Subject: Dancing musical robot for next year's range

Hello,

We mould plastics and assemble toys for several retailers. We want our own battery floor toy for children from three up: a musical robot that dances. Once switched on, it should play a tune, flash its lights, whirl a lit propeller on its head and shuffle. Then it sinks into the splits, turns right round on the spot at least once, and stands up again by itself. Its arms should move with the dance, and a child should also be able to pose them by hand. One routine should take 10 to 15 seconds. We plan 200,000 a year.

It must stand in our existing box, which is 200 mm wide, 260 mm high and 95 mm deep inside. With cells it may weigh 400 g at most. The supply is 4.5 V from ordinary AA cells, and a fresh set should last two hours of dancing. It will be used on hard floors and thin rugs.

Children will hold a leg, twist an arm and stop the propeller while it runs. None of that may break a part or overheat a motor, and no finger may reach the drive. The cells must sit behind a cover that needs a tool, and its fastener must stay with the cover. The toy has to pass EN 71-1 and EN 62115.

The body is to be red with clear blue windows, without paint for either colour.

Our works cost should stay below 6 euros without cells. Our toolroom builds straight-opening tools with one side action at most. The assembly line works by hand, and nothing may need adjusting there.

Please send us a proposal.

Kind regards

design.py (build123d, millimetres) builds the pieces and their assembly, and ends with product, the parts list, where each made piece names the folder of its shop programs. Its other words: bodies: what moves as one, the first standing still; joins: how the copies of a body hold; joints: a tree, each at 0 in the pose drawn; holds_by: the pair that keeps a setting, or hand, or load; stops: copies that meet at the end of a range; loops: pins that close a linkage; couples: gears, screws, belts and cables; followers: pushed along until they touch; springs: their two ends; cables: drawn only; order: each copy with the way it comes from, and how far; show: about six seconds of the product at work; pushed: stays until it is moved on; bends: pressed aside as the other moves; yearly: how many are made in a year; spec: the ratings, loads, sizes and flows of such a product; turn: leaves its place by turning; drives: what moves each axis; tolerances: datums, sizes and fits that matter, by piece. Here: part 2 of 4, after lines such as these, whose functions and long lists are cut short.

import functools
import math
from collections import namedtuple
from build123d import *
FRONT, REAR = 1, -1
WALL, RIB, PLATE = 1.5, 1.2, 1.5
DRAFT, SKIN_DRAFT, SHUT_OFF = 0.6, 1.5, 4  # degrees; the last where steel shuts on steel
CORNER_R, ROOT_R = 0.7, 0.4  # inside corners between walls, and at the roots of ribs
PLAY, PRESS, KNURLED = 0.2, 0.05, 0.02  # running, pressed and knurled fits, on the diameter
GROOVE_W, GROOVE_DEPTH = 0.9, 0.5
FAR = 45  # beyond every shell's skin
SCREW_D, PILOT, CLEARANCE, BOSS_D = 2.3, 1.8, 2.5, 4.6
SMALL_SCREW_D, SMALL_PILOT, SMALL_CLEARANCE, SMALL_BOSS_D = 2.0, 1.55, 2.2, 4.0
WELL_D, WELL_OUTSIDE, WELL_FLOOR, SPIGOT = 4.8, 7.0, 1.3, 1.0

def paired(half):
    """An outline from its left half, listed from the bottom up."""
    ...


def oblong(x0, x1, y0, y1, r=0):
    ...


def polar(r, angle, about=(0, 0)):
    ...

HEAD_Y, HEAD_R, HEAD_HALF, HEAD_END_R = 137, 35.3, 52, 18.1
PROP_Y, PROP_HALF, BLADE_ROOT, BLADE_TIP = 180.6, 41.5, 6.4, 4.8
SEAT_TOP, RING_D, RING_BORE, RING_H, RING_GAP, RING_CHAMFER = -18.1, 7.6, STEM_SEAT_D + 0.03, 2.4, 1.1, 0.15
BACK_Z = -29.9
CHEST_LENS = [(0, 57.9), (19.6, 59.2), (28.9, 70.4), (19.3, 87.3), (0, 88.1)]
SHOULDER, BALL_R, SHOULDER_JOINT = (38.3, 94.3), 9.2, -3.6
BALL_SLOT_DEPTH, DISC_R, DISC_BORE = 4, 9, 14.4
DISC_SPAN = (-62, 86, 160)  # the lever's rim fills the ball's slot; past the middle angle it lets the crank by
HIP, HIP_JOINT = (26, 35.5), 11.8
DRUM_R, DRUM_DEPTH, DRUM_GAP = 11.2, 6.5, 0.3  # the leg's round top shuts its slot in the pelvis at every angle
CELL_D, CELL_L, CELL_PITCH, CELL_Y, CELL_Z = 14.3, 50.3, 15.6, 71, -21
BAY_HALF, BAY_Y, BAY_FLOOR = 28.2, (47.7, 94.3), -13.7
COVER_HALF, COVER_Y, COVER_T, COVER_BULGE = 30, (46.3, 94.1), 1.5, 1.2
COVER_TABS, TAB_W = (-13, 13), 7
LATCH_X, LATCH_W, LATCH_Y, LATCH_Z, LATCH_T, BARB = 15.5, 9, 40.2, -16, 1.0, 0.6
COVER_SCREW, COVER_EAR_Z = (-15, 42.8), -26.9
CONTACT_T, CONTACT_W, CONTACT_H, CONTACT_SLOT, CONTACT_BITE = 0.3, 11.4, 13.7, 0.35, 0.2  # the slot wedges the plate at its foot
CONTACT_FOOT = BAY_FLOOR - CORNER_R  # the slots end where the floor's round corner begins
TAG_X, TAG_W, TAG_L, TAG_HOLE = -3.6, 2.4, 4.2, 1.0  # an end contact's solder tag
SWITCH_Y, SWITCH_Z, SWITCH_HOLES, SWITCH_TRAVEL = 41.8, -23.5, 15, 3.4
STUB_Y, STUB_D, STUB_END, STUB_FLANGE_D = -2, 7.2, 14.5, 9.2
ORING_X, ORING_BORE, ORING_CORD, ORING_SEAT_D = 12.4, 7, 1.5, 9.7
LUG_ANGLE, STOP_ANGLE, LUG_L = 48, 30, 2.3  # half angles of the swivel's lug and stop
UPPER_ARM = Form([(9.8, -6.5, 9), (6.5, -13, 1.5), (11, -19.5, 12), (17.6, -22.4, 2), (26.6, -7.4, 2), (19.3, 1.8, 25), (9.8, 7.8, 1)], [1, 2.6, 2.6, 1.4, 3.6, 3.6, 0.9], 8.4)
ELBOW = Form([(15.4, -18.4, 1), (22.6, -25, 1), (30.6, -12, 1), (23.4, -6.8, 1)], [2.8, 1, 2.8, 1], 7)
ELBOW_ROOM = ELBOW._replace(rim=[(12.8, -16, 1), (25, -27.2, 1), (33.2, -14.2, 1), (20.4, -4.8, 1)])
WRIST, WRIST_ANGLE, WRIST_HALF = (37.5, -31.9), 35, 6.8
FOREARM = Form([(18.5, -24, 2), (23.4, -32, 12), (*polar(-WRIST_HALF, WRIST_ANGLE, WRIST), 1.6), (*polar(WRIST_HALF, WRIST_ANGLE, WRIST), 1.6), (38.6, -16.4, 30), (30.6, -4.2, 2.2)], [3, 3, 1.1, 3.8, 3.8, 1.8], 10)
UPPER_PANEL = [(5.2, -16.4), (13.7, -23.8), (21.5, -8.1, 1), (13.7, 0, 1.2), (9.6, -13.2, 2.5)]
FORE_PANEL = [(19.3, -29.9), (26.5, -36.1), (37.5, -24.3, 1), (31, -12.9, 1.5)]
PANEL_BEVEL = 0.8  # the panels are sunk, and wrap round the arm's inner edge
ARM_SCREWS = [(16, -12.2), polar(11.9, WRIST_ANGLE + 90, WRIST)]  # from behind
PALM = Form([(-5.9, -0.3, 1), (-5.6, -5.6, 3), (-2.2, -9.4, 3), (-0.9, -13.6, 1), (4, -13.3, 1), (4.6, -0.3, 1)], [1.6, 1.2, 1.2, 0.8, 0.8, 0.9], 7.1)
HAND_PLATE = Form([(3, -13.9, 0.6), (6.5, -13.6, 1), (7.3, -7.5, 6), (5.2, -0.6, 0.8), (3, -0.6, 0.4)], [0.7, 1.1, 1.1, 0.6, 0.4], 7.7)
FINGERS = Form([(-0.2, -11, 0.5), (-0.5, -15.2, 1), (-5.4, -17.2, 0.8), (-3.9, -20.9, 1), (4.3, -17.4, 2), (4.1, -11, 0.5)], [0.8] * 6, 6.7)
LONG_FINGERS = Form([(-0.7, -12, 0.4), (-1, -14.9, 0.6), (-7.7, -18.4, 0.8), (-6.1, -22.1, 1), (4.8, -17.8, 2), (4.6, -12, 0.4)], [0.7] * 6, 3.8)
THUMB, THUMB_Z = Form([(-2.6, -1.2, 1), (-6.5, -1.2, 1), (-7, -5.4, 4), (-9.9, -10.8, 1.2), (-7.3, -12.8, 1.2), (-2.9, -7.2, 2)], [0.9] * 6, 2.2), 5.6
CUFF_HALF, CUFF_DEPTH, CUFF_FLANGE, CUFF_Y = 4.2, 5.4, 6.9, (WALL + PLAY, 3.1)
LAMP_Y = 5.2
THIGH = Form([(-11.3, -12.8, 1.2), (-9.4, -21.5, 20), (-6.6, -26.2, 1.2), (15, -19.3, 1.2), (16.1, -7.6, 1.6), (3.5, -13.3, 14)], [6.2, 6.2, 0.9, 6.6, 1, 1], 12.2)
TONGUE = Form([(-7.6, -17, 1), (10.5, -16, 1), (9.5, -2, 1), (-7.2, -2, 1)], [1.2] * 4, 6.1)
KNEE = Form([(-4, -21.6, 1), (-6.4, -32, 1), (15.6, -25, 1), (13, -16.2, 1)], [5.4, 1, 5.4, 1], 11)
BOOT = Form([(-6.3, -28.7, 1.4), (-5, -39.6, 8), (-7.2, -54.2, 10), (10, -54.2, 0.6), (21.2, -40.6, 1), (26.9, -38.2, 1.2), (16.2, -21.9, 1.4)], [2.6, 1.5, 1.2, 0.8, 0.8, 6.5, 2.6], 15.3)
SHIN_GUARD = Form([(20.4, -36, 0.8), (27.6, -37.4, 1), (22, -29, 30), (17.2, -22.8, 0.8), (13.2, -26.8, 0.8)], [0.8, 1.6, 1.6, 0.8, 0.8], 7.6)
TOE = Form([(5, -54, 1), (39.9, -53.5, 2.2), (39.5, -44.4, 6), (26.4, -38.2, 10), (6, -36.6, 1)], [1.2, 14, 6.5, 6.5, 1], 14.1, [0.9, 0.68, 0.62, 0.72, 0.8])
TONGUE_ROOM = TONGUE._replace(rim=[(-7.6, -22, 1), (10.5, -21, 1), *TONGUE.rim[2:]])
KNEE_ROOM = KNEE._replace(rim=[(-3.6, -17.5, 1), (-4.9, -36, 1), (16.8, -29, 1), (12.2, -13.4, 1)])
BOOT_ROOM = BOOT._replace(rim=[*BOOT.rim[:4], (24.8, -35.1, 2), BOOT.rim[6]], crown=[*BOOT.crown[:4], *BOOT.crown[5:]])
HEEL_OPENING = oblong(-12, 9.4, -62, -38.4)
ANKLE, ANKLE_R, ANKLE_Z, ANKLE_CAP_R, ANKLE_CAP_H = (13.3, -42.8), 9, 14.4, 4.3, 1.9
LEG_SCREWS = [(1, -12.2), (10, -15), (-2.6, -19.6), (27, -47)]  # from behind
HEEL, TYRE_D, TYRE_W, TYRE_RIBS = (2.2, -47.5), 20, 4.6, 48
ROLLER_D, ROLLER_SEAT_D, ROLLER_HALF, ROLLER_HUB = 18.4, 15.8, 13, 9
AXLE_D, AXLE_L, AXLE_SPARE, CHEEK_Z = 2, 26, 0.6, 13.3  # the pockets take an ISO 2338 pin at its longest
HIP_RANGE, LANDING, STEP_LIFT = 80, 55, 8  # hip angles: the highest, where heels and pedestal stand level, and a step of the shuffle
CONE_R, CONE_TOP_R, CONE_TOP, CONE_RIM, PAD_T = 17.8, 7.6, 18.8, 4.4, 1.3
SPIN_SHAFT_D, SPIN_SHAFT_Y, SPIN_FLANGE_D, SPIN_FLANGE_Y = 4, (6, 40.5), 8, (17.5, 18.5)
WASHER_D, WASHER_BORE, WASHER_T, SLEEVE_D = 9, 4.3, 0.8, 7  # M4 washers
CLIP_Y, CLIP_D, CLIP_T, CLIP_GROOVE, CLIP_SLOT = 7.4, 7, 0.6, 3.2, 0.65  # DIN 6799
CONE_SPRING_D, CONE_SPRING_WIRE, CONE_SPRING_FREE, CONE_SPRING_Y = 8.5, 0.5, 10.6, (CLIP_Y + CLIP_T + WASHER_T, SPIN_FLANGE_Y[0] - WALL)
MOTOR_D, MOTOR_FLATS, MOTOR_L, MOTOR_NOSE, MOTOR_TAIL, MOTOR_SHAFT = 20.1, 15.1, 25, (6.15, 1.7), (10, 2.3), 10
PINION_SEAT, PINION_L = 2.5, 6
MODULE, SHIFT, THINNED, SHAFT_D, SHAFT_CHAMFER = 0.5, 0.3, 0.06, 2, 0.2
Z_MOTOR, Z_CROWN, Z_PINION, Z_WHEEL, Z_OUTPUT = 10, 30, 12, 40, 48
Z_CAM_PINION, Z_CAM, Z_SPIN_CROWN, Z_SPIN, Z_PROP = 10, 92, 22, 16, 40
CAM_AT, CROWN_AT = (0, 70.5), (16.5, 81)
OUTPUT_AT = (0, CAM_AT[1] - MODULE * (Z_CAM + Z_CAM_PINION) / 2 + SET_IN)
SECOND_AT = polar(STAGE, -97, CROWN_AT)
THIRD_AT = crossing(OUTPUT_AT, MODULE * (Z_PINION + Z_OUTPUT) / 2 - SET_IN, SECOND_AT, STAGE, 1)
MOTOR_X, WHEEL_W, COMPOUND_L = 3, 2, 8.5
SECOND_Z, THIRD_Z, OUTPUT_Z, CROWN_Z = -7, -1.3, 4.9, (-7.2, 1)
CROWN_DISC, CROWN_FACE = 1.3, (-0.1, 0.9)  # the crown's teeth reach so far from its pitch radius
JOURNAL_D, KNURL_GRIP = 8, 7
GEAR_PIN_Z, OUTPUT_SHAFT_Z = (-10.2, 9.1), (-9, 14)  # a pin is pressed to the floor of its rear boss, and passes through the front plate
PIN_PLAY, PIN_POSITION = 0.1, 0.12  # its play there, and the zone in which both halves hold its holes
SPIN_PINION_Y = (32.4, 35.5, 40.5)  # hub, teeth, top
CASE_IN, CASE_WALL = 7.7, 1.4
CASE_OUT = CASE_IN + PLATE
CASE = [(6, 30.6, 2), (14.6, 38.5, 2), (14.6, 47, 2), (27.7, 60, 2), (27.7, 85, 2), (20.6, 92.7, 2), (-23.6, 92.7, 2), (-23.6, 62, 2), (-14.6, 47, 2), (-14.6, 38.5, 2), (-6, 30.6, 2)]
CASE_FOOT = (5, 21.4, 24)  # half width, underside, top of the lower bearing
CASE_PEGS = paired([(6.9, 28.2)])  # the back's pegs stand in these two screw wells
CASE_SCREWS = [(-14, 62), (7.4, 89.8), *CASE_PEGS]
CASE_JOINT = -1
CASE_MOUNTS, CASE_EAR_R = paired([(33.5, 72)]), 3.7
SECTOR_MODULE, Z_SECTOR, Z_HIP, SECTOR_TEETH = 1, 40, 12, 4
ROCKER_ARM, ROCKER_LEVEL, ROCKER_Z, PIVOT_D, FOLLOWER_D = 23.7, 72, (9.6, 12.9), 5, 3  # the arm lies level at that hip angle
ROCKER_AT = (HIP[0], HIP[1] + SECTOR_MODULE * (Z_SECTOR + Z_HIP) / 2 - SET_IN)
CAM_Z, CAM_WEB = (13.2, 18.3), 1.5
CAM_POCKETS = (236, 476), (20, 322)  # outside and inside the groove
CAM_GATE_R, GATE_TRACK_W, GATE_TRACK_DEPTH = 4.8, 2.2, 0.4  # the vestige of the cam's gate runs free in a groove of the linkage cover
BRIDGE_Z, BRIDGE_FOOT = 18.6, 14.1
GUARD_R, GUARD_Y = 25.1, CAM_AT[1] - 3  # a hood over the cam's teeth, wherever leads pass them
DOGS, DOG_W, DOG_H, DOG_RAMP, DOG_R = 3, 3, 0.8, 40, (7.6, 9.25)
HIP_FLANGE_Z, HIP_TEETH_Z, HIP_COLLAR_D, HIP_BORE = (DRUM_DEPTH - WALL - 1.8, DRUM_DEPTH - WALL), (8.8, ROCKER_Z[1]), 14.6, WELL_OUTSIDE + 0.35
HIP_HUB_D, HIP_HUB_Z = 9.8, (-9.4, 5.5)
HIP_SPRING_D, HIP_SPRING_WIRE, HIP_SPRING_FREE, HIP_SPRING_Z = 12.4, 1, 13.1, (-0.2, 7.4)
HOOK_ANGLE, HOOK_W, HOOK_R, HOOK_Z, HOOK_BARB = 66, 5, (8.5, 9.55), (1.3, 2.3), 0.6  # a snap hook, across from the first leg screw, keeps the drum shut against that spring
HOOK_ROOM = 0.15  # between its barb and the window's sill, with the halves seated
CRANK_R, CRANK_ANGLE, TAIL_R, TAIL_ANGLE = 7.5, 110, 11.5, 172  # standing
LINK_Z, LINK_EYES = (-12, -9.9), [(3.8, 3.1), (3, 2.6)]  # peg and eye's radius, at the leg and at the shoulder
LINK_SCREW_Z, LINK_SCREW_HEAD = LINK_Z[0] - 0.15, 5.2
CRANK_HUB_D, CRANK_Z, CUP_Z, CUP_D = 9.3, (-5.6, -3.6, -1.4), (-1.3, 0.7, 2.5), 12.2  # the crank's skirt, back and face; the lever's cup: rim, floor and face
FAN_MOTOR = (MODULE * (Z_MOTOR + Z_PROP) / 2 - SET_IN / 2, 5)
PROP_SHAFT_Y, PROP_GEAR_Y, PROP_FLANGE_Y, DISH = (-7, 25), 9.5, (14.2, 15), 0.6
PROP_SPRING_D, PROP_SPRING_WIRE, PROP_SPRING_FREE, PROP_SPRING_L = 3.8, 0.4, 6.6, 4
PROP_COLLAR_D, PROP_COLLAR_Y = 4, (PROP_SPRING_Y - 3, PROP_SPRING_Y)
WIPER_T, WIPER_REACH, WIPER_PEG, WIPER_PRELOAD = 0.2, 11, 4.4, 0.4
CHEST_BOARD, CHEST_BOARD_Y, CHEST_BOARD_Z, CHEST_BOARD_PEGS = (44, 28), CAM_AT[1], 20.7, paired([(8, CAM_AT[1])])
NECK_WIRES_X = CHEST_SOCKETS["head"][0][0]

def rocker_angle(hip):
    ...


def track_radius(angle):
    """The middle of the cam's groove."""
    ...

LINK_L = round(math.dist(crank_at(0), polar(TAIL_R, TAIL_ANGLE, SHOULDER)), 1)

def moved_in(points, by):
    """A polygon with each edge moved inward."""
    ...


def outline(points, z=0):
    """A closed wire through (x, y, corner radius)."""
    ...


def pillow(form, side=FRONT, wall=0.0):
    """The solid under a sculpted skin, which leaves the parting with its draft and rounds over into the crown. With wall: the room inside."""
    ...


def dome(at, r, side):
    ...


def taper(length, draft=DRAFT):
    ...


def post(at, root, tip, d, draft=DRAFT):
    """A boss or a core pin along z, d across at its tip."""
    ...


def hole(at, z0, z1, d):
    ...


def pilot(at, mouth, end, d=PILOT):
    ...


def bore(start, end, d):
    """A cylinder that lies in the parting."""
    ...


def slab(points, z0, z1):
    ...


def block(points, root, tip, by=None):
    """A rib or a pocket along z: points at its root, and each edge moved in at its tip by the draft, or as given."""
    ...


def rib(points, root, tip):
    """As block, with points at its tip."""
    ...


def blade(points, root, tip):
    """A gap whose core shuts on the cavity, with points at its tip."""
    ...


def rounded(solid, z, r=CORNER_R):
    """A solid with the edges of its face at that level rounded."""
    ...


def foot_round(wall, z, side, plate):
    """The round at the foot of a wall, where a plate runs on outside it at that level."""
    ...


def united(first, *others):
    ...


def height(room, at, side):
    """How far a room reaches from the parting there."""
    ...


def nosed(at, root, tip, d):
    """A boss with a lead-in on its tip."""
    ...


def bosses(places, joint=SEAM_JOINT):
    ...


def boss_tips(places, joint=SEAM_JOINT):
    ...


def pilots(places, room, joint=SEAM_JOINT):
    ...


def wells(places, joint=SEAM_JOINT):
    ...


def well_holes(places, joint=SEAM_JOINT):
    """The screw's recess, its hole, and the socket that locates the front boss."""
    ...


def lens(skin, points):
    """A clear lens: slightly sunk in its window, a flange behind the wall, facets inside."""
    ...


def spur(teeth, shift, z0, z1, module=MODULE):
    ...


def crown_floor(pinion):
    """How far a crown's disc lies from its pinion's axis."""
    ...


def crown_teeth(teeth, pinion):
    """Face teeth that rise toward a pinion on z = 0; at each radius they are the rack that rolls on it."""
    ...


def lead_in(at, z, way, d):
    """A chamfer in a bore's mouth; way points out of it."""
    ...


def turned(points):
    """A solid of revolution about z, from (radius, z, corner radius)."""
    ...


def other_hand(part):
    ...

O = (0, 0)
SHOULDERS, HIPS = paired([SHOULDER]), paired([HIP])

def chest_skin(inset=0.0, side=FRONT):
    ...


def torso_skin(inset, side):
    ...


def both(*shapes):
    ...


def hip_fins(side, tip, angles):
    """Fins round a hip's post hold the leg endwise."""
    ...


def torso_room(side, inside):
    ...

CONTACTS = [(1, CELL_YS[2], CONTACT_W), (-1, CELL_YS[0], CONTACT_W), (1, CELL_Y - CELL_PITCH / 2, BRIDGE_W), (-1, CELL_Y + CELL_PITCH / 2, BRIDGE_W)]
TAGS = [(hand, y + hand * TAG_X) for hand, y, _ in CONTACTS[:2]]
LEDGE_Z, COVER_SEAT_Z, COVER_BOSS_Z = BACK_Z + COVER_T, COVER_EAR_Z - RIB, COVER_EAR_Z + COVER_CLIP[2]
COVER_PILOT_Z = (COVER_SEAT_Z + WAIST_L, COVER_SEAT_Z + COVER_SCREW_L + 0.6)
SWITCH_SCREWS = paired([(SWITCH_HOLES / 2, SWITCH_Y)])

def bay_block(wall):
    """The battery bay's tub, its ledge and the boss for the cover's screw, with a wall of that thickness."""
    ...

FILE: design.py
def bay_room():
    """Room for the cells, with a divider between each two and a slot for each contact; the floor's corners are round."""
    guide_x = BAY_HALF - CONTACT_SLOT - 1
    dividers = [rib(oblong(-guide_x + 2, guide_x - 2, y - 0.52, y + 0.52, 0.4), BAY_FLOOR + 1, BAY_FLOOR - 4.5) for y in (CELL_Y - CELL_PITCH / 2, CELL_Y + CELL_PITCH / 2)]
    room = rounded(rib(oblong(-guide_x, guide_x, *BAY_Y, CORNER_R + 0.2), -FAR, BAY_FLOOR).cut(*dividers).solid(), BAY_FLOOR)
    for hand, y, width in CONTACTS:
        slot = rib(oblong(BAY_HALF - CONTACT_SLOT, BAY_HALF, y - (width + PLAY) / 2, y + (width + PLAY) / 2), -FAR, CONTACT_FOOT)
        mouth = rib(oblong(guide_x - 1, BAY_HALF, y - width / 2 + 1.3, y + width / 2 - 1.3), -FAR, BAY_FLOOR)
        slot = united(slot, mouth.fillet(CORNER_R, mouth.edges().group_by(Axis.Z)[-1].sort_by(Axis.X)[-1:]))
        room = united(room, slot if hand > 0 else slot.mirror(Plane.YZ))
    return room


def bay_gaps():
    """Gaps in the bay's walls, for the cover's tabs and for the two solder tags; open to the floor."""
    tabs = [blade(oblong(x - TAB_W / 2 - PLAY, x + TAB_W / 2 + PLAY, BAY_Y[1] - 0.2, BAY_Y[1] + 2), BAY_FLOOR + 2, BACK_Z + WALL) for x in COVER_TABS]
    return tabs + [blade(oblong(*sorted((hand * (BAY_HALF - CONTACT_SLOT), hand * (BAY_HALF + 2))), y - TAG_W / 2 - 0.3, y + TAG_W / 2 + 0.3), BAY_FLOOR + 2, CONTACT_FOOT - 1) for hand, y in TAGS]


def make_torso_rear():
    inside = [*wells(SHOULDERS, SHOULDER_JOINT), *wells(HIPS, HIP_JOINT), bay_block(RIB), *(post(p, -FAR, SWITCH_Z, SMALL_BOSS_D) for p in SWITCH_SCREWS)]
    inside += [post(p, -FAR, -CASE_OUT, d) for places, d in ((CASE_MOUNTS, BOSS_D), (CASE_PEGS, 6.4)) for p in places]
    room = torso_skin(WALL, REAR)
    fence = SHOULDER[0] - TAIL_R - LINK_EYES[1][1] - 0.3  # with the leg standing, the link's eye is laid against it for the crank's peg to find
    with BuildPart() as part:
        add(torso_skin(0, REAR))
        add(torso_room(REAR, inside).cut(*hip_fins(REAR, HIP_HUB_Z[0] - 0.1, (0, -60, -120))), mode=Mode.SUBTRACT)
        add([nosed(p, 0, HIP_JOINT + SPIGOT, WELL_OUTSIDE) for p in HIPS])  # each leg swings on its screw well
        add(both(rib(oblong(fence - RIB, fence, SHOULDER[1] - 3, SHOULDER[1] + 1), BAY_FLOOR, LINK_Z[1])))
        add([post(p, -CASE_OUT, 2 - CASE_OUT, WELL_D - 0.1) for p in CASE_PEGS])
        add([pilot(p, mouth, height(room, p, REAR) + 1.5, d) for places, mouth, d in ((CASE_MOUNTS, -CASE_OUT, PILOT), (CASE_PEGS, 2 - CASE_OUT, 2.7)) for p in places], mode=Mode.SUBTRACT)
        add(bay_room(), mode=Mode.SUBTRACT)
        add(slab(oblong(-COVER_HALF - PLAY, COVER_HALF + PLAY, COVER_Y[0] - PLAY, BAY_Y[1]), -FAR, LEDGE_Z), mode=Mode.SUBTRACT)
        add([hole(COVER_SCREW, -FAR, COVER_BOSS_Z, WELL_OUTSIDE + 2 * PLAY), post(COVER_SCREW, COVER_BOSS_Z, COVER_PILOT_Z[0], CLEARANCE), pilot(COVER_SCREW, *COVER_PILOT_Z)], mode=Mode.SUBTRACT)
        add(slab(oblong(COVER_SCREW[0] - WELL_OUTSIDE / 2 - PLAY, COVER_SCREW[0] + WELL_OUTSIDE / 2 + PLAY, COVER_SCREW[1], COVER_Y[0]), -FAR, LEDGE_Z), mode=Mode.SUBTRACT)
        add(slab(oblong(LATCH_X - LATCH_W / 2 - 0.4, LATCH_X + LATCH_W / 2 + 0.4, LATCH_Y - 0.1, COVER_Y[0] - 0.1), -FAR, LATCH_Z), mode=Mode.SUBTRACT)
        add(slab(oblong(-4, 4, SWITCH_Y - 2.3, SWITCH_Y + 2.3, 0.4), -FAR, SWITCH_Z), mode=Mode.SUBTRACT)
        add([pilot(p, SWITCH_Z, SWITCH_Z - 5.2, SMALL_PILOT) for p in SWITCH_SCREWS], mode=Mode.SUBTRACT)
        add([*bay_gaps(), *well_holes(SHOULDERS, SHOULDER_JOINT), *well_holes(HIPS, HIP_JOINT)], mode=Mode.SUBTRACT)
    return part.part


def make_chest_lens():
    return lens(chest_skin, CHEST_LENS)


def latch_section():
    """The cover's hairpin spring and its barb, as (y, z)."""
    top, catch = COVER_Y[0] - 0.2, BACK_Z + WALL + 0.1
    return [(top + 0.3, BACK_Z), (top + 0.3, LEDGE_Z), (top, LEDGE_Z), (top - 0.3, LATCH_Z, 2.2), (LATCH_Y + 1.3, LATCH_Z, 2.2), (LATCH_Y + 0.4, catch + 2.6), (LATCH_Y - 0.1 - BARB, catch + 0.4), (LATCH_Y - 0.1 - BARB, catch), (LATCH_Y + 0.1, catch),
            (LATCH_Y + 0.2, BACK_Z - 1.6), (LATCH_Y + LATCH_T + 0.1, BACK_Z - 1.6), (LATCH_Y + LATCH_T + 1.2, LATCH_Z - LATCH_T, 1.1), (top - 0.3 - LATCH_T, LATCH_Z - LATCH_T, 1.1), (top - LATCH_T, BACK_Z)]


def latch(section):
    """A prism of the latch's width, drafted on both flanks."""
    body = Solid.make_loft([Plane.YZ.offset(LATCH_X + way * LATCH_W / 2) * outline(section) for way in (1, -1)], ruled=True)
    return body.cut(*(blade(oblong(edge - 1, edge + 1, LATCH_Y - 2, COVER_Y[0] + 1), LATCH_Z + 1, LEDGE_Z) for edge in (LATCH_X + way * (LATCH_W / 2 + 1) for way in (1, -1))))


def make_battery_cover():
    low, top = COVER_Y
    panel = [(-25, low + 1.5), (25, low + 1.5), (25, top - 1.5), (22.5, top - 1.5), (17, top - 15), (-17, top - 15), (-22.5, top - 1.5), (-25, top - 1.5)]
    with BuildPart() as part:
        add(slab(oblong(-COVER_HALF, COVER_HALF, low, top, 0.5), BACK_Z, LEDGE_Z))
        add(block(moved_in(panel, [0, -3.5, 0, 0, 0, 0, 0, -3.5]), BACK_Z, BACK_Z - COVER_BULGE, [1.5, 4, 0.5, 0.4, 0.8, 0.4, 0.5, 4]))
        for x in COVER_TABS:
            add(slab(oblong(x - TAB_W / 2, x + TAB_W / 2, top - 1.3, top), LEDGE_Z, LEDGE_Z + 1.5))
            add(slab(oblong(x - TAB_W / 2, x + TAB_W / 2, top, top + 1.8), LEDGE_Z + 0.3, LEDGE_Z + 1.5))
        add(hole(COVER_SCREW, BACK_Z, COVER_EAR_Z, WELL_OUTSIDE))
        add(slab(oblong(COVER_SCREW[0] - WELL_OUTSIDE / 2, COVER_SCREW[0] + WELL_OUTSIDE / 2, COVER_SCREW[1], low), BACK_Z, LEDGE_Z))
        add([hole(COVER_SCREW, BACK_Z, COVER_SEAT_Z, WELL_D), hole(COVER_SCREW, BACK_Z, COVER_EAR_Z, CLEARANCE)], mode=Mode.SUBTRACT)
        add(latch(latch_section()))
    return part.part


# Arms

AT_WRIST = Pos(*WRIST) * Rot(0, 0, WRIST_ANGLE)


@functools.cache
def arm_skin(inset, side):
    return united(*(pillow(form, side, inset) for form in (UPPER_ARM, ELBOW_ROOM if inset else ELBOW, FOREARM)))


@functools.cache
def arm_room(side):
    """It draws in behind the sunk panels, on the crown and along two edges of each part, so that the wall stays whole."""
    backed = lambda form, *edges: form._replace(rim=moved_in(form.rim, [GROOVE_DEPTH * (k in edges) for k in range(len(form.rim))]), depth=form.depth - GROOVE_DEPTH)
    return united(*(pillow(form, side, WALL) for form in (backed(UPPER_ARM, 1, 2), ELBOW_ROOM, backed(FOREARM, 0, 1))))


def arm_notches(side):
    """Openings in the seam: the shoulder stub and the hand's cuff."""
    cuff = block(oblong(-CUFF_HALF - 0.15, CUFF_HALF + 0.15, -1, WALL + 1), 0, side * (CUFF_DEPTH + 0.15))
    return [bore((8, STUB_Y), (ORING_X, STUB_Y), STUB_D + PLAY), cuff.moved(AT_WRIST)]


def arm_panel(points, form, side):
    levels = [(points, 0), (points, form.depth - PANEL_BEVEL), (moved_in(points, -2 * PANEL_BEVEL), form.depth + PANEL_BEVEL)]
    return Solid.make_loft([outline(ring, side * z) for ring, z in levels], ruled=True).cut(arm_skin(GROOVE_DEPTH, side))


def arm_half(side, inside):
    seat = rib(oblong(5, STUB_END + 0.1, STUB_Y - 6, 12), side * 12, 0)
    gate_room = block(oblong(CUFF_HALF - 1.2, CUFF_HALF + 1.2, CUFF_Y[1], CUFF_Y[1] + 0.8), 0, side * 2)  # for the vestige of the hand's gate
    saddle = rib(oblong(-9, 9, CUFF_Y[1] + 0.3, LAMP_Y + 1.1), side * 12, 0).cut(gate_room).moved(AT_WRIST)
    lamp = [bore((0, y0), (0, y1), d).moved(AT_WRIST) for y0, y1, d in ((CUFF_Y[1], LAMP_Y + 2, 3.2), (LAMP_Y - 1.1, LAMP_Y + 0.1, 4))]
    with BuildPart() as part:
        add(arm_skin(0, side))
        add([arm_panel(UPPER_PANEL, UPPER_ARM, side), arm_panel(FORE_PANEL, FOREARM, side)], mode=Mode.SUBTRACT)
        add(arm_room(side).cut(seat, saddle, *inside), mode=Mode.SUBTRACT)
        add([*arm_notches(side), bore((ORING_X - 0.9, STUB_Y), (ORING_X + 0.75, STUB_Y), ORING_SEAT_D), bore((ORING_X, STUB_Y), (STUB_END + 0.3, STUB_Y), STUB_FLANGE_D + PLAY), *lamp], mode=Mode.SUBTRACT)
        add(bore((STUB_END, STUB_Y), (STUB_END + LUG_L + 0.3, STUB_Y), STUB_D + 0.4).cut(*inside), mode=Mode.SUBTRACT)
    return part.part


@functools.cache
def make_left_arm_front():
    with BuildPart() as part:
        add(arm_half(FRONT, bosses(ARM_SCREWS)))
        add(boss_tips(ARM_SCREWS))
        add(pilots(ARM_SCREWS, arm_room(FRONT)), mode=Mode.SUBTRACT)
    return part.part


@functools.cache
def make_left_arm_rear():
    spread = math.tan(math.radians(STOP_ANGLE))
    stop = block(oblong(STUB_END, STUB_END + LUG_L + 0.2, STUB_Y - 9 * spread, STUB_Y + 9 * spread), -9, -1.6, [7.4 * spread, 0.08, 7.4 * spread, 0.08])
    with BuildPart() as part:
        add(arm_half(REAR, [*wells(ARM_SCREWS), stop]))
        add(well_holes(ARM_SCREWS), mode=Mode.SUBTRACT)
    return part.part


def make_right_arm_front():
    return other_hand(make_left_arm_front())


def make_right_arm_rear():
    return other_hand(make_left_arm_rear())


def hand_hollow(beyond=0.0):
    """The lamp shines into it; a side core forms it from the wrist."""
    mouth, end = (oblong(-3, 3, -4.2, 4.2, 1), CUFF_Y[1]), (oblong(-0.4, 2.8, -3.7, 3.7, 1), -11.6)
    levels = [(mouth[0], mouth[1] + beyond)] * bool(beyond) + [mouth, (oblong(-2.8, 2.9, -4, 4, 1), -5), end]
    return Solid.make_loft([Plane.XZ.offset(-y) * outline(points) for points, y in levels], ruled=True)


@functools.cache
def make_left_hand():
    with BuildPart() as part:
        for side in (FRONT, REAR):
            add(united(*(pillow(form, side) for form in (PALM, HAND_PLATE, FINGERS, LONG_FINGERS))))
            add(block(oblong(-CUFF_HALF, CUFF_HALF, -2, CUFF_Y[1]), 0, side * CUFF_DEPTH))
            add(block(oblong(-CUFF_HALF, CUFF_HALF, *CUFF_Y), 0, side * CUFF_FLANGE))
        add(united(pillow(THUMB, FRONT), pillow(THUMB, REAR)).moved(Pos(0, 0, THUMB_Z)))
        add(hand_hollow(1), mode=Mode.SUBTRACT)
    return part.part


def make_right_hand():
    return other_hand(make_left_hand())

# Legs

@functools.cache
def leg_skin(inset, side):
    boot = BOOT_ROOM._replace(depth=BOOT.depth - inset * (BOOT.depth - CHEEK_Z - WALL) / WALL)  # thicker, for the ankle's recess
    forms = (TONGUE_ROOM, KNEE_ROOM, boot) if inset else (TONGUE, KNEE, BOOT)
    r, depth = DRUM_R - inset, DRUM_DEPTH - inset
    drum = turned([(0, 0), (r, 0), (r - taper(depth, SKIN_DRAFT), side * depth, max(1 - inset, 0)), (0, side * depth)])
    return united(drum, *(pillow(form, side, inset) for form in (THIGH, *forms, TOE)))


def heel_notch(side):
    return united(post(HEEL, 0, side * CHEEK_Z, TYRE_D + 1), block(HEEL_OPENING, 0, side * CHEEK_Z, taper(CHEEK_Z, SHUT_OFF)))


def leg_half(side, inside):
    cheek = side * CHEEK_Z
    cap_r = (ANKLE_CAP_R**2 + ANKLE_CAP_H**2) / (2 * ANKLE_CAP_H)
    cap = Solid.make_sphere(cap_r, Plane((*ANKLE, side * (ANKLE_Z + ANKLE_CAP_H - cap_r)), z_dir=(0, 0, side)), 40, 90)
    with BuildPart() as part:
        add(leg_skin(0, side))
        add(pillow(SHIN_GUARD, side))
        add(hole(ANKLE, side * (TOE.depth + 0.1), side * FAR, 2 * ANKLE_R), mode=Mode.SUBTRACT)
        add([post(ANKLE, side * 5, side * ANKLE_Z, 2 * ANKLE_R - 2 * GROOVE_W), cap])
        add(united(leg_skin(WALL, side), heel_notch(side)).cut(*inside), mode=Mode.SUBTRACT)
        add(post(HEEL, cheek, side * (ROLLER_HUB + PLAY), BOSS_D, SKIN_DRAFT))
        add([post(HEEL, 0, side * (AXLE_L + AXLE_SPARE) / 2, AXLE_D + 0.03), lead_in(HEEL, side * (ROLLER_HUB + PLAY), -side, AXLE_D)], mode=Mode.SUBTRACT)
    return part.part


def dogs(radii, width, high):
    """The ramped dogs in the leg's drum, or their notches in the hip gear; they fit one way only within the leg's swing."""
    run = high / math.tan(math.radians(DOG_RAMP))
    dog = block(oblong(*radii, -width / 2, width / 2), HIP_FLANGE_Z[1], HIP_FLANGE_Z[1] - high, [run, 0.05, run, 0.05])
    return [dog.rotate(Axis.Z, 270 + 360 * k / DOGS) for k in range(DOGS)]


def at_hook(section, width, wide, narrow, strip=rib):
    """A strip of a ring round the hip, drafted between two levels."""
    return (turned(section) & strip(oblong(0, FAR, -width / 2, width / 2), wide, narrow)).rotate(Axis.Z, HOOK_ANGLE)


def hook_gap(side):
    """The hook's window in the drum's front half, or the gap that it stands in behind; each is open to the drum's face."""
    face, sill = side * (DRUM_DEPTH + 1), HOOK_Z[0] - HOOK_ROOM * (side == FRONT)
    r, aside, lean = (HOOK_R[1], 0.3, taper(face - sill, SHUT_OFF)) if side == FRONT else (HOOK_R[0], 0.6, 0.1)
    return at_hook([(r, sill), (DRUM_R + 2, sill), (DRUM_R + 2, face), (r - lean, face)], HOOK_W + 2 * aside, face, sill, blade)


def drum_hook():
    (inner, outer), (catch, top) = HOOK_R, HOOK_Z
    section = [(inner - 0.2, -DRUM_DEPTH), (outer - 0.1, -DRUM_DEPTH), (outer, catch), (outer + HOOK_BARB, catch), (outer + HOOK_BARB, catch + 0.2), (outer, top), (inner - 0.05, top)]
    return at_hook(section, HOOK_W, top, -DRUM_DEPTH)


@functools.cache
def make_left_leg_front():
    with BuildPart() as part:
        add(leg_half(FRONT, bosses(LEG_SCREWS)))
        add([*boss_tips(LEG_SCREWS), *dogs((DOG_R[0], DRUM_R - WALL + 0.3), DOG_W, DOG_H)])
        add([hole(O, HIP_FLANGE_Z[1], DRUM_DEPTH, HIP_COLLAR_D + PLAY), hook_gap(FRONT), *pilots(LEG_SCREWS, leg_skin(WALL, FRONT))], mode=Mode.SUBTRACT)
    return part.part


@functools.cache
def make_left_leg_rear():
    crank, seat, (back, top) = polar(CRANK_R, CRANK_ANGLE), HIP_SPRING_Z[0], HIP_HUB_Z
    with BuildPart() as part:
        add(leg_half(REAR, wells(LEG_SCREWS)))
        add(hook_gap(REAR), mode=Mode.SUBTRACT)
        add(drum_hook())
        add([post(O, *ends, d, SKIN_DRAFT) for *ends, d in ((WALL - DRUM_DEPTH, seat, HIP_SPRING_D), (seat, top, HIP_HUB_D), (-DRUM_DEPTH, back, HIP_HUB_D + 0.5))])
        add([post(crank, -DRUM_DEPTH, LINK_Z[1] + 0.1, 5.4, SKIN_DRAFT), hole(crank, LINK_Z[1] + 0.1, LINK_SCREW_Z, LINK_EYES[0][0])])
        add([post(O, back, top, HIP_BORE), lead_in(O, back, -1, HIP_BORE + 2 * taper(top - back))], mode=Mode.SUBTRACT)
        add([pilot(crank, LINK_SCREW_Z, -DRUM_DEPTH, SMALL_PILOT), *well_holes(LEG_SCREWS)], mode=Mode.SUBTRACT)
    return part.part


def make_right_leg_front():
    return other_hand(make_left_leg_front())


def make_right_leg_rear():
    return other_hand(make_left_leg_rear())


def make_heel_roller():
    seat, inner, shoulder = ROLLER_SEAT_D / 2, ROLLER_SEAT_D / 2 - 1.3, ROLLER_HALF - TYRE_W
    with BuildPart() as part:
        add(turned([(AXLE_D / 2 + 0.1, 0), (ROLLER_D / 2, 0), (ROLLER_D / 2 - 0.1, shoulder), (seat, shoulder), (seat - 0.05, ROLLER_HALF - 0.3), (seat - 0.3, ROLLER_HALF), (inner + 0.15, ROLLER_HALF), (inner, PLATE / 2, CORNER_R), (2.5, PLATE / 2, CORNER_R), (2.35, ROLLER_HUB), (AXLE_D / 2 + 0.2, ROLLER_HUB)]))
        mirror(about=Plane.XY)
    return part.part


def make_heel_tyre():
    with BuildPart() as part:
        with BuildSketch():
            Circle(TYRE_D / 2)
            with PolarLocations(TYRE_D / 2, TYRE_RIBS):
                Circle(0.35, mode=Mode.SUBTRACT)
            Circle(ROLLER_SEAT_D / 2 - 0.1, mode=Mode.SUBTRACT)
        extrude(amount=TYRE_W)
    return part.part


# Pedestal: z up

PAD_SEAT_R, PAD_BEAD = CONE_R - 1.9, 0.28  # the pad is pressed in past a bead


def make_pedestal():
    seat, (low, high), recess = SPIN_FLANGE_Y[0], CONE_SPRING_Y, WASHER_D / 2 + PLAY
    shell = [(recess + 0.05, CONE_TOP), (recess, seat), (0, seat), (0, high), (CONE_TOP_R, high), (PAD_SEAT_R - 0.05, CONE_RIM - 0.6), (PAD_SEAT_R - 0.02, PAD_T + 1.2), (PAD_SEAT_R - PAD_BEAD, PAD_T + 0.8), (PAD_SEAT_R - PAD_BEAD, PAD_T), (CONE_R, PAD_T), (CONE_R - 0.1, CONE_RIM, 0.8), (CONE_R - 0.9, CONE_RIM + 0.3), (12.6, 12.2, 30), (CONE_TOP_R, CONE_TOP, 0.8)]
    with BuildPart() as part:
        add(turned(shell))
        add(post(O, high, low + 0.5, SLEEVE_D))
        add([hole(O, low, seat, SPIN_SHAFT_D + 0.15), lead_in(O, seat, 1, SPIN_SHAFT_D + 0.15)], mode=Mode.SUBTRACT)
    return part.part


def make_pedestal_pad():
    with BuildPart() as part:
        add(turned([(0, 0), (CONE_R - 0.5, 0, 0.5), (CONE_R - 0.4, PAD_T), (PAD_SEAT_R - PAD_BEAD + 0.15, PAD_T), (PAD_SEAT_R - PAD_BEAD + 0.15, PAD_T + 0.8), (PAD_SEAT_R + 0.12, PAD_T + 1.2), (PAD_SEAT_R + 0.1, PAD_T + 1.8), (PAD_SEAT_R - 0.4, PAD_T + 2.2), (PAD_SEAT_R - 1.5, PAD_T + 2.2), (PAD_SEAT_R - 1.6, PAD_T), (0, PAD_T)]))
    return part.part


# Gear train

FREE_BORE, TIGHT_BORE, HUB = SHAFT_D + 0.12, SHAFT_D - KNURLED, 4.4


def bored(z0, z1, d):
    """A gear's bore with its lead-in at the lower end."""
    return [hole(O, z0, z1, d), lead_in(O, z0, -1, d)]


def make_motor_pinion():
    with BuildPart() as part:
        add(spur(Z_MOTOR, SHIFT, 0, PINION_L))
        add(bored(0, PINION_L, SHAFT_D - PRESS), mode=Mode.SUBTRACT)
    return part.part


def crown_disc(teeth, pinion):
    floor = -crown_floor(pinion)
    return united(hole(O, floor - CROWN_DISC, floor, MODULE * teeth + 2 * CROWN_FACE[1] + 0.4), *crown_teeth(teeth, pinion))


def make_crown_gear():
    floor = -crown_floor(Z_MOTOR)
    with BuildPart() as part:
        add(crown_disc(Z_CROWN, Z_MOTOR))
        add(spur(Z_PINION, SHIFT, CROWN_Z[0], floor - CROWN_DISC))
        add(post(O, floor, CROWN_Z[1], HUB))
        add(bored(*CROWN_Z, FREE_BORE), mode=Mode.SUBTRACT)
    return part.part


def dished(teeth, z):
    """A wheel's web is thinner than its rim and hub."""
    return hole(O, z, z + DISH, MODULE * teeth - 5).cut(hole(O, z, z + DISH, 6.6))


def make_compound_gear():
    with BuildPart() as part:
        add(spur(Z_WHEEL, -SHIFT, 0, WHEEL_W))
        add(spur(Z_PINION, SHIFT, WHEEL_W, COMPOUND_L))
        add([dished(Z_WHEEL, 0), *bored(0, COMPOUND_L, FREE_BORE)], mode=Mode.SUBTRACT)
    return part.part


def make_output_gear():
    face, journal, seat = OUTPUT_Z + WHEEL_W, CASE_OUT + 0.2, OUTPUT_SHAFT_Z[1] - KNURL_GRIP
    with BuildPart() as part:
        add(spur(Z_OUTPUT, -SHIFT, OUTPUT_Z, face))
        add([post(O, face, journal, JOURNAL_D - 0.05), post(O, journal, CAM_Z[0] - 0.3, 6.3)])
        add(spur(Z_CAM_PINION, SHIFT, CAM_Z[0] - 0.3, CAM_Z[1]))
        add([dished(Z_OUTPUT, OUTPUT_Z), post(O, OUTPUT_Z, seat, 3.2, 3), *bored(seat, OUTPUT_SHAFT_Z[1], TIGHT_BORE)], mode=Mode.SUBTRACT)
    return part.part


def make_spin_crown():
    floor = -crown_floor(Z_SPIN)
    with BuildPart() as part:
        add(crown_disc(Z_SPIN_CROWN, Z_SPIN))
        add([post(O, floor, -1, HUB), post(O, floor - CROWN_DISC, 0.1 - CASE_IN, HUB)])
        add(bored(0.1 - CASE_IN, -1, TIGHT_BORE), mode=Mode.SUBTRACT)
    return part.part


def make_spin_pinion():
    hub, teeth, top = SPIN_PINION_Y
    with BuildPart() as part:
        add(spur(Z_SPIN, SHIFT, teeth, top))
        add(post(O, teeth, hub, 6.8))
        add(bored(hub, top, SPIN_SHAFT_D - KNURLED), mode=Mode.SUBTRACT)
    return part.part


def make_propeller_gear():
    face, top = PROP_GEAR_Y + WHEEL_W, PROP_FLANGE_Y[0]
    with BuildPart() as part:
        add(spur(Z_PROP, -SHIFT, PROP_GEAR_Y, face))
        add(post(O, face, top, HUB))
        add([hole(O, PROP_GEAR_Y, PROP_GEAR_Y + DISH, MODULE * Z_PROP - 5), hole(O, PROP_GEAR_Y, top, FREE_BORE), lead_in(O, top, 1, FREE_BORE)], mode=Mode.SUBTRACT)
    return part.part


def shaft(d, z0, z1):
    with BuildPart() as part:
        with Locations((0, 0, (z0 + z1) / 2)):
            Cylinder(d / 2, z1 - z0)
        chamfer(part.edges().filter_by(GeomType.CIRCLE), SHAFT_CHAMFER)
    return part.part


def make_output_shaft():
    return shaft(SHAFT_D, *OUTPUT_SHAFT_Z)


def make_gear_pin():
    return shaft(SHAFT_D, *GEAR_PIN_Z)


def make_spin_shaft():
    with BuildPart() as part:
        add([shaft(SPIN_SHAFT_D, *SPIN_SHAFT_Y), hole(O, *SPIN_FLANGE_Y, SPIN_FLANGE_D)])
        add(tube(SPIN_SHAFT_D + 1, (SPIN_SHAFT_D + 1 - CLIP_GROOVE) / 2, CLIP_SLOT).moved(Pos(0, 0, CLIP_Y)), mode=Mode.SUBTRACT)
    return part.part


def make_propeller_shaft():
    with BuildPart() as part:
        add([shaft(SHAFT_D, *PROP_SHAFT_Y), hole(O, *PROP_FLANGE_Y, HUB)])
    return part.part


def make_propeller_collar():
    """Pressed on its knurl, it is the seat of the clutch's spring."""
    with BuildPart() as part:
        add(hole(O, *PROP_COLLAR_Y, PROP_COLLAR_D))
        add([hole(O, *PROP_COLLAR_Y, TIGHT_BORE), lead_in(O, PROP_COLLAR_Y[1], 1, TIGHT_BORE)], mode=Mode.SUBTRACT)
    return part.part


def tube(d, wall, length):
    with BuildPart() as part:
        with BuildSketch():
            Circle(d / 2)
            Circle(d / 2 - wall, mode=Mode.SUBTRACT)
        extrude(amount=length)
    return part.part


CONE_SPRING_L, HIP_SPRING_L = CONE_SPRING_Y[1] - CONE_SPRING_Y[0], HIP_SPRING_Z[1] - HIP_SPRING_Z[0]


def make_pedestal_spring():
    return tube(CONE_SPRING_D, CONE_SPRING_WIRE, CONE_SPRING_L)


def make_hip_spring():
    return tube(HIP_SPRING_D, HIP_SPRING_WIRE, HIP_SPRING_L)


def make_propeller_spring():
    return tube(PROP_SPRING_D, PROP_SPRING_WIRE, PROP_SPRING_L)


# Gearbox

ROCKERS = paired([ROCKER_AT])
GEAR_PINS = [(CROWN_AT, *CROWN_Z), (SECOND_AT, SECOND_Z, SECOND_Z + COMPOUND_L), (THIRD_AT, THIRD_Z, THIRD_Z + COMPOUND_L)]


def motor_cradle(side):
    """The rib that takes a motor's nose and the seats for nose and tail, for a motor that points along +x."""
    nose = rib(oblong(0.1, 1.5, -8.6, 10.6), side * CASE_IN, 0)
    return nose, [bore((0, 0), (2, 0), MOTOR_NOSE[0] + 0.1), bore((-MOTOR_L - 3, 0), (-MOTOR_L, 0), MOTOR_TAIL[0] + 0.1)]


def terminal_window():
    return slab(oblong(-MOTOR_L - 0.1, -MOTOR_L + 6, -4.6, 4.6, 0.5), CASE_IN - 0.5, CASE_OUT + 1)


def case_half(side, ears):
    inner, outer, (half, bottom, bearing_top) = side * CASE_IN, side * CASE_OUT, CASE_FOOT
    foot, at_motor = oblong(-half, half, bottom, CASE[0][1] + 1, 1), Pos(MOTOR_X, CROWN_AT[1])
    nose, seats = motor_cradle(side)
    room = rib([(x, y, CORNER_R + 0.2) for x, y, _ in moved_in(CASE, CASE_WALL + 0.1)], 0, inner)
    bed = rib(oblong(-MOTOR_L - 0.1, 0, -7.4, 7.4), 0, inner).moved(at_motor)  # the motor's flat lies in the corner
    with BuildPart() as part:
        add([slab(CASE, inner, outer), slab(foot, inner, outer), *ears])
        add([block(CASE, inner, 0), block(foot, inner, 0), *(foot_round(block(CASE, inner, 0), inner, side, ear) for ear in ears)])
        add([rounded(room, inner), bed, rib(oblong(1.7 - half, half - 1.7, bearing_top, CASE[0][1], 0.5), 0, inner)], mode=Mode.SUBTRACT)
        add(nose.moved(at_motor))
        add([post(at, inner, (z1 if side == FRONT else z0) + side * PLAY, 4.2) for at, z0, z1 in GEAR_PINS])
        add([post(at, 0, outer if side == FRONT else inner + 0.5, SHAFT_D + (PIN_PLAY if side == FRONT else 0.04), 0.5) for at, _, _ in GEAR_PINS], mode=Mode.SUBTRACT)
        add([lead_in(at, (z1 if side == FRONT else z0) + side * PLAY, -side, SHAFT_D + PIN_PLAY * (side == FRONT)) for at, z0, z1 in GEAR_PINS], mode=Mode.SUBTRACT)
        add([*(seat.moved(at_motor) for seat in seats), bore((0, bottom - 1), (0, SPIN_PINION_Y[0] + 1), SPIN_SHAFT_D + 0.15)], mode=Mode.SUBTRACT)
    return part.part


def short_wells(places):
    return [post(p, -CASE_IN, CASE_JOINT + SPIGOT, WELL_OUTSIDE) for p in places] + [hole(p, -CASE_OUT, -CASE_IN, WELL_OUTSIDE + 0.4) for p in places]


def short_bosses(places):
    return [post(p, CASE_IN, CASE_JOINT, BOSS_D) for p in places] + [hole(p, CASE_IN, CASE_OUT, BOSS_D + 0.6) for p in places]


def make_gearbox_rear():
    x, y = CASE_MOUNTS[0]
    with BuildPart() as part:
        add(case_half(REAR, [slab(paired([(20, y - 8), (x + CASE_EAR_R, y - CASE_EAR_R, 3.4), (x + CASE_EAR_R, y + CASE_EAR_R, 3.4), (20, y + 8)]), -CASE_IN, -CASE_OUT)]))
        add([*short_wells(CASE_SCREWS), *(post(at, -CASE_OUT, GEAR_PIN_Z[0] - 1, 4) for at, _, _ in GEAR_PINS)])
        add([hole(at, 0, GEAR_PIN_Z[0], TIGHT_BORE) for at, _, _ in GEAR_PINS], mode=Mode.SUBTRACT)
        add([hole(at, -CASE_OUT, -CASE_OUT - SPIGOT, WELL_OUTSIDE - PLAY).cut(hole(at, -CASE_OUT, -FAR, BOSS_D + 0.15)) for at in CASE_MOUNTS])
        add([*well_holes(CASE_SCREWS, CASE_JOINT), hole(OUTPUT_AT, -CASE_OUT, 0, FREE_BORE), *(hole(at, -CASE_OUT, -CASE_IN, CLEARANCE) for at in CASE_MOUNTS)], mode=Mode.SUBTRACT)
    return part.part


def guard(shape):
    """What lies within the hood's half of a round shape."""
    return shape & block(oblong(-FAR, FAR, GUARD_Y, GUARD_Y + FAR), BRIDGE_Z + PLATE, 0)


def make_gearbox_front():
    x, y = ROCKER_AT
    ears = [slab(paired([(20, y - 8), (x + 4.3, y - 4.3, 4), (x + 4.3, y + 4.3, 3), (20, CAM_AT[1])]), CASE_IN, CASE_OUT), guard(hole(CAM_AT, CASE_IN, CASE_OUT, 2 * GUARD_R))]
    with BuildPart() as part:
        add(case_half(FRONT, ears))
        add([*short_bosses(CASE_SCREWS), hole(OUTPUT_AT, CASE_IN, OUTPUT_Z + WHEEL_W + PLAY, JOURNAL_D + 3)])
        for at in ROCKERS:
            add([hole(at, CASE_OUT, ROCKER_Z[0] - 0.1, 7.4), post(at, CASE_OUT, BRIDGE_FOOT, PIVOT_D - 0.1, 0.5), post(at, CASE_IN, 5.4, BOSS_D)])
        add([post(CAM_AT, CASE_OUT, CAM_Z[0] - PLAY, 7), post(CAM_AT, CAM_Z[0] - PLAY, BRIDGE_Z, PIVOT_D - 0.1, 0.5)])
        fillet(part.edges().filter_by(GeomType.CIRCLE).filter_by(lambda edge: math.dist(edge.arc_center, (*CAM_AT, CASE_OUT)) < 0.01 and edge.radius < PIVOT_D), CORNER_R)
        add([pilot(at, CASE_JOINT, CASE_IN) for at in CASE_SCREWS], mode=Mode.SUBTRACT)
        add([*(pilot(at, BRIDGE_FOOT, 6.4) for at in ROCKERS), pilot(CAM_AT, BRIDGE_Z, CASE_OUT)], mode=Mode.SUBTRACT)
        add([hole(OUTPUT_AT, 0, CASE_OUT, JOURNAL_D + 0.12), terminal_window().moved(Pos(MOTOR_X, CROWN_AT[1]))], mode=Mode.SUBTRACT)
    return part.part


def make_linkage_cover():
    """It holds cam and rockers on their posts and carries the chest board; its hood stands on the gearbox, and has a gap for the motor's leads."""
    (x, y), top, foot = ROCKER_AT, BRIDGE_Z + PLATE, CASE_OUT + 0.1
    hood = turned([(0, top), (GUARD_R + 0.15, top, CORNER_R + RIB), (GUARD_R, foot), (GUARD_R - 1.05, foot), (GUARD_R - RIB, BRIDGE_Z, CORNER_R), (0, BRIDGE_Z)]).moved(Pos(*CAM_AT))
    track = [(CAM_GATE_R + way * (GATE_TRACK_W / 2 + GATE_TRACK_DEPTH - rise), BRIDGE_Z + rise) for way, rise in ((-1, 0), (1, 0), (1, GATE_TRACK_DEPTH), (-1, GATE_TRACK_DEPTH))]
    with BuildPart() as part:
        add(slab(paired([(x + 4.5, y - 4.5, 4.4), (x + 4.5, y + 4, 4), (20, GUARD_Y + 1)]), BRIDGE_Z, top))
        add(guard(hood))
        add(slab(oblong(-FAR, 0, CROWN_AT[1] - 3.6, CROWN_AT[1] + 3.6), CASE_OUT, foot + 2.3), mode=Mode.SUBTRACT)
        add([post(at, BRIDGE_Z, BRIDGE_FOOT - SPIGOT, WELL_OUTSIDE + 0.1) for at in ROCKERS])
        add([hole(CAM_AT, top, CHEST_BOARD_Z, 6), *(hole(at, top, CHEST_BOARD_Z, 4) for at in CHEST_BOARD_PEGS)])
        add([post(at, CHEST_BOARD_Z, CHEST_BOARD_Z + 1.6, 1.8) for at in CHEST_BOARD_PEGS])
        add([post((NECK_WIRES_X + way * 3, CAM_AT[1] + 18.5), top, top + 3, 1.6) for way in (1, -1)])  # the neck's leads lie between them
        for at in ROCKERS:
            add([post(at, top, BRIDGE_FOOT + WELL_FLOOR, WELL_D), hole(at, 0, top, CLEARANCE), hole(at, 0, BRIDGE_FOOT, PIVOT_D + 0.05)], mode=Mode.SUBTRACT)
        add([hole(CAM_AT, 0, FAR, CLEARANCE), turned(track).moved(Pos(*CAM_AT))], mode=Mode.SUBTRACT)
    return part.part


# Cam, rockers and links

def track_point(angle, aside):
    """A point so far outside the middle of the cam's groove."""
    before, here, after = (Vector(*polar(track_radius(angle + d), angle + d)) for d in (-0.05, 0, 0.05))
    return here + (after - before).normalized().cross(Vector(0, 0, 1)) * aside


def make_cam_wheel():
    inner, outer, floor = -FOLLOWER_D / 2 - 0.03, FOLLOWER_D / 2 + PLAY, CAM_Z[1] - CAM_WEB
    rim = MODULE * Z_CAM / 2 - 2.2
    pockets = [(outer + PLATE, rim, *CAM_POCKETS[0]), (inner - PLATE, PIVOT_D / 2 + 1.5, *CAM_POCKETS[1])]
    with BuildPart() as part:
        add(spur(Z_CAM, -SHIFT, *CAM_Z))
        with BuildSketch(Plane.XY.offset(CAM_Z[0])):
            for aside, mode in ((outer, Mode.ADD), (inner, Mode.SUBTRACT)):
                add(Face(Wire([Edge.make_spline([track_point(a, aside) for a in range(0, 360, 2)], periodic=True)])), mode=mode)
            for aside, r, start, end in pockets:
                wall = [track_point(start + (end - start) * k / 36, aside) for k in range(37)]
                a, b = (p.normalized() * r for p in (wall[0], wall[-1]))
                add(Face(Wire([Edge.make_spline(wall), Edge.make_line(wall[-1], b), Edge.make_three_point_arc(b, polar(r, (start + end) / 2), a), Edge.make_line(a, wall[0])])))
        extrude(amount=floor - CAM_Z[0], mode=Mode.SUBTRACT)
        fillet(part.edges().filter_by_position(Axis.Z, floor - 0.01, floor + 0.01), CORNER_R)
        add(bored(*CAM_Z, PIVOT_D + 0.12), mode=Mode.SUBTRACT)
    return part.part


def meshed(angle, teeth, other, toward):
    """The angle of a gear with other teeth that meshes, in that direction, with a gear at this angle."""
    return toward + 180 + 180 / other - (angle - toward) * teeth / other


@functools.cache
def make_left_rocker():
    pitch, down = 360 / Z_SECTOR, -90 - rocker_angle(HIP_RANGE)
    tooth = down + (meshed(ROCKER_LEVEL, Z_HIP, Z_SECTOR, 90) - down + pitch / 2) % pitch - pitch / 2  # the last, in mesh at the highest lift
    first, last, tip = tooth - pitch * (SECTOR_TEETH - 0.5), tooth + pitch / 2, -ROCKER_ARM - 2.1
    with BuildPart() as part:
        add(spur(Z_SECTOR, -SHIFT, *ROCKER_Z, SECTOR_MODULE).rotate(Axis.Z, tooth))
        add(slab([O, polar(26, first), polar(26, last)], *ROCKER_Z), mode=Mode.INTERSECT)
        add(slab([(tip, -2, 2), (-6.4, -4.4, 3), (*polar(15, first + 2), 0.5), (*polar(14, last - 2), 0.5), (4.3, -1.5, 4), (4.2, 4.4, 4.2), (tip, 2, 2)], *ROCKER_Z))
        add(turned([(0, ROCKER_Z[1]), (FOLLOWER_D / 2, ROCKER_Z[1]), (FOLLOWER_D / 2, CAM_Z[1] - CAM_WEB - 0.7, 0.3), (0, CAM_Z[1] - CAM_WEB - 0.7)]).moved(Pos(-ROCKER_ARM, 0)))
        add(bored(*ROCKER_Z, PIVOT_D + 0.12), mode=Mode.SUBTRACT)
    return part.part


def make_right_rocker():
    return other_hand(make_left_rocker())


def make_hip_gear():
    """Its flange lies in the leg's drum, its collar holds the spring, and its teeth stand out in front."""
    back, face = HIP_FLANGE_Z
    with BuildPart() as part:
        add(hole(O, back, face, 2 * DOG_R[1]))
        add(dogs((DOG_R[0] - 0.2, DOG_R[1] + 1), DOG_W + 0.04, DOG_H + 0.15), mode=Mode.SUBTRACT)
        add([post(O, face, HIP_TEETH_Z[0], HIP_COLLAR_D - 0.06), spur(Z_HIP, SHIFT, *HIP_TEETH_Z, SECTOR_MODULE)])
        add([post(O, back, HIP_SPRING_Z[1], HIP_SPRING_D + PLAY), lead_in(O, back, -1, HIP_SPRING_D + 0.3)], mode=Mode.SUBTRACT)
        add(bored(HIP_SPRING_Z[1], HIP_TEETH_Z[1], HIP_BORE), mode=Mode.SUBTRACT)
    return part.part


def make_arm_link():
    with BuildPart() as part:
        with BuildSketch(Plane.XY.offset(LINK_Z[0])):
            with Locations((LINK_L / 2, 0)):
                Rectangle(LINK_L, 3.4)
            for x, (peg, r) in zip((0, LINK_L), LINK_EYES):
                with Locations((x, 0)):
                    Circle(r)
                    Circle((peg + PLAY) / 2, mode=Mode.SUBTRACT)
        extrude(amount=LINK_Z[1] - LINK_Z[0])
    return part.part


SHOULDER_BORE, SHOULDER_RING_Z = BOSS_D + PLAY + 0.1, (CRANK_Z[2] + CUP_Z[1]) / 2


def make_shoulder_crank():
    """Its skirt turns on the screw well; the link rocks it, and the O-ring on its sleeve takes the lever along by friction."""
    tail, (skirt, back, face) = (-TAIL_R, 0), CRANK_Z
    with BuildPart() as part:
        add([hole(O, skirt, face, CRANK_HUB_D), slab([(-TAIL_R - 2.1, -2.1, 2), (-3, -2.1), (-3, 2.1), (-TAIL_R - 2.1, 2.1, 2)], back, face)])
        add(turned([(0, face), (STUB_D / 2, face), (STUB_D / 2, CUP_Z[1] - 0.4), (STUB_D / 2 - 0.2, CUP_Z[1] - 0.1), (0, CUP_Z[1] - 0.1)]))
        add([post(tail, back, LINK_Z[1] + 0.1, 3.8), nosed(tail, LINK_Z[1] + 0.1, LINK_Z[0] - 0.3, LINK_EYES[1][0] - 0.05)])
        add([hole(O, back, CUP_Z[1], SHOULDER_BORE), hole(O, skirt, SHOULDER_JOINT + SPIGOT + 0.1, WELL_OUTSIDE + PLAY + 0.05)], mode=Mode.SUBTRACT)
    return part.part


def sector(start, end, z0, z1):
    return block([O, *(polar(2 * DISC_R, start + (end - start) * k / 4) for k in range(5))], z0, z1)


def lever_disc():
    """The rim that shows in the ball's slot."""
    (start, middle, end), depth = DISC_SPAN, BALL_SLOT_DEPTH - 0.4
    return [(dome(O, DISC_R, side) & sector(start, last, 0, side * depth)).cut(post(O, side * depth, floor, DISC_BORE)) for side, last, floor in ((FRONT, end, CUP_Z[2]), (REAR, middle, 0))]


def lead_channel():
    """For the hand lamp's lead, along the stub's axis."""
    return rib(oblong(CUP_D / 2 - 0.1, STUB_END + LUG_L + 1, STUB_Y - 0.95, STUB_Y + 0.95), 5, -0.9)


@functools.cache
def make_left_shoulder_lever():
    (rim, floor, top), r, flange, face = CUP_Z, STUB_D / 2, STUB_FLANGE_D / 2, ORING_X + 0.85
    stub = turned([(0, 2.9), (r, 3.2), (r, face), (flange, face + 0.08), (flange, STUB_END - 0.15), (0, STUB_END)])
    lug = [polar(1.2, -LUG_ANGLE), *(polar(r, LUG_ANGLE * k / 2) for k in range(-2, 3)), polar(1.2, LUG_ANGLE)]
    at_stub = Plane((0, STUB_Y, 0), x_dir=(0, 1, 0), z_dir=(1, 0, 0))
    with BuildPart() as part:
        add([at_stub * stub, at_stub * slab(lug, STUB_END - 0.5, STUB_END + LUG_L)])
        add(post(O, 5, top, CUP_D + 1.6, 3), mode=Mode.SUBTRACT)
        add([hole(O, rim, top, CUP_D), *lever_disc()])
        add([post(O, -5, floor, ORING_SEAT_D, 0.5), hole(O, floor, top, SHOULDER_BORE), lead_in(O, top, 1, SHOULDER_BORE)], mode=Mode.SUBTRACT)
        add(lead_channel(), mode=Mode.SUBTRACT)
    return part.part


def make_right_shoulder_lever():
    return other_hand(make_left_shoulder_lever())


# Propeller drive

AT_FAN_MOTOR = Pos(*FAN_MOTOR) * Rot(0, 0, 90)
RING_ZS = (SEAT_TOP - 2 * RING_H - RING_GAP, SEAT_TOP - RING_H)
WIPERS = [(hand, PROP_Y - HEAD_Y + z + RING_H / 2) for hand, z in zip((-1, 1), RING_ZS)]

WIPER_Z = WIPER_PRELOAD - RING_D / 2 - WIPER_T
BRACKET = oblong(-12, 24.5, -23, 18, 3)


def bracket_half(side, ears):
    inner, outer, (x, y), top = side * CASE_IN, side * CASE_OUT, FAN_MOTOR, PROP_FLANGE_Y[1] + PLAY
    nose, seats = motor_cradle(side)
    with BuildPart() as part:
        add([slab(BRACKET, inner, outer), *ears])
        add(nose.moved(AT_FAN_MOTOR * Pos(0, -1.6)))
        add(rib(oblong(x - 8.5, x + 8.5, y - MOTOR_L - 1.5, y - MOTOR_L - 0.1), inner, 0))
        add([rib(oblong(-6.5, 6.5, top, top + 2.4), inner, 0), rib(oblong(-2.4, 2.1, PROP_SHAFT_Y[0] - 1.2, PROP_SHAFT_Y[0] + 2.4), inner, 0)])
        add([*(seat.moved(AT_FAN_MOTOR) for seat in seats), bore((0, PROP_SHAFT_Y[0] - 0.05), (0, top + 3), FREE_BORE)], mode=Mode.SUBTRACT)
        add(slab(oblong(-7.8, 7.8, PROP_GEAR_Y - 0.7, PROP_GEAR_Y + WHEEL_W + 0.7, 0.5), inner, outer), mode=Mode.SUBTRACT)
    return part.part
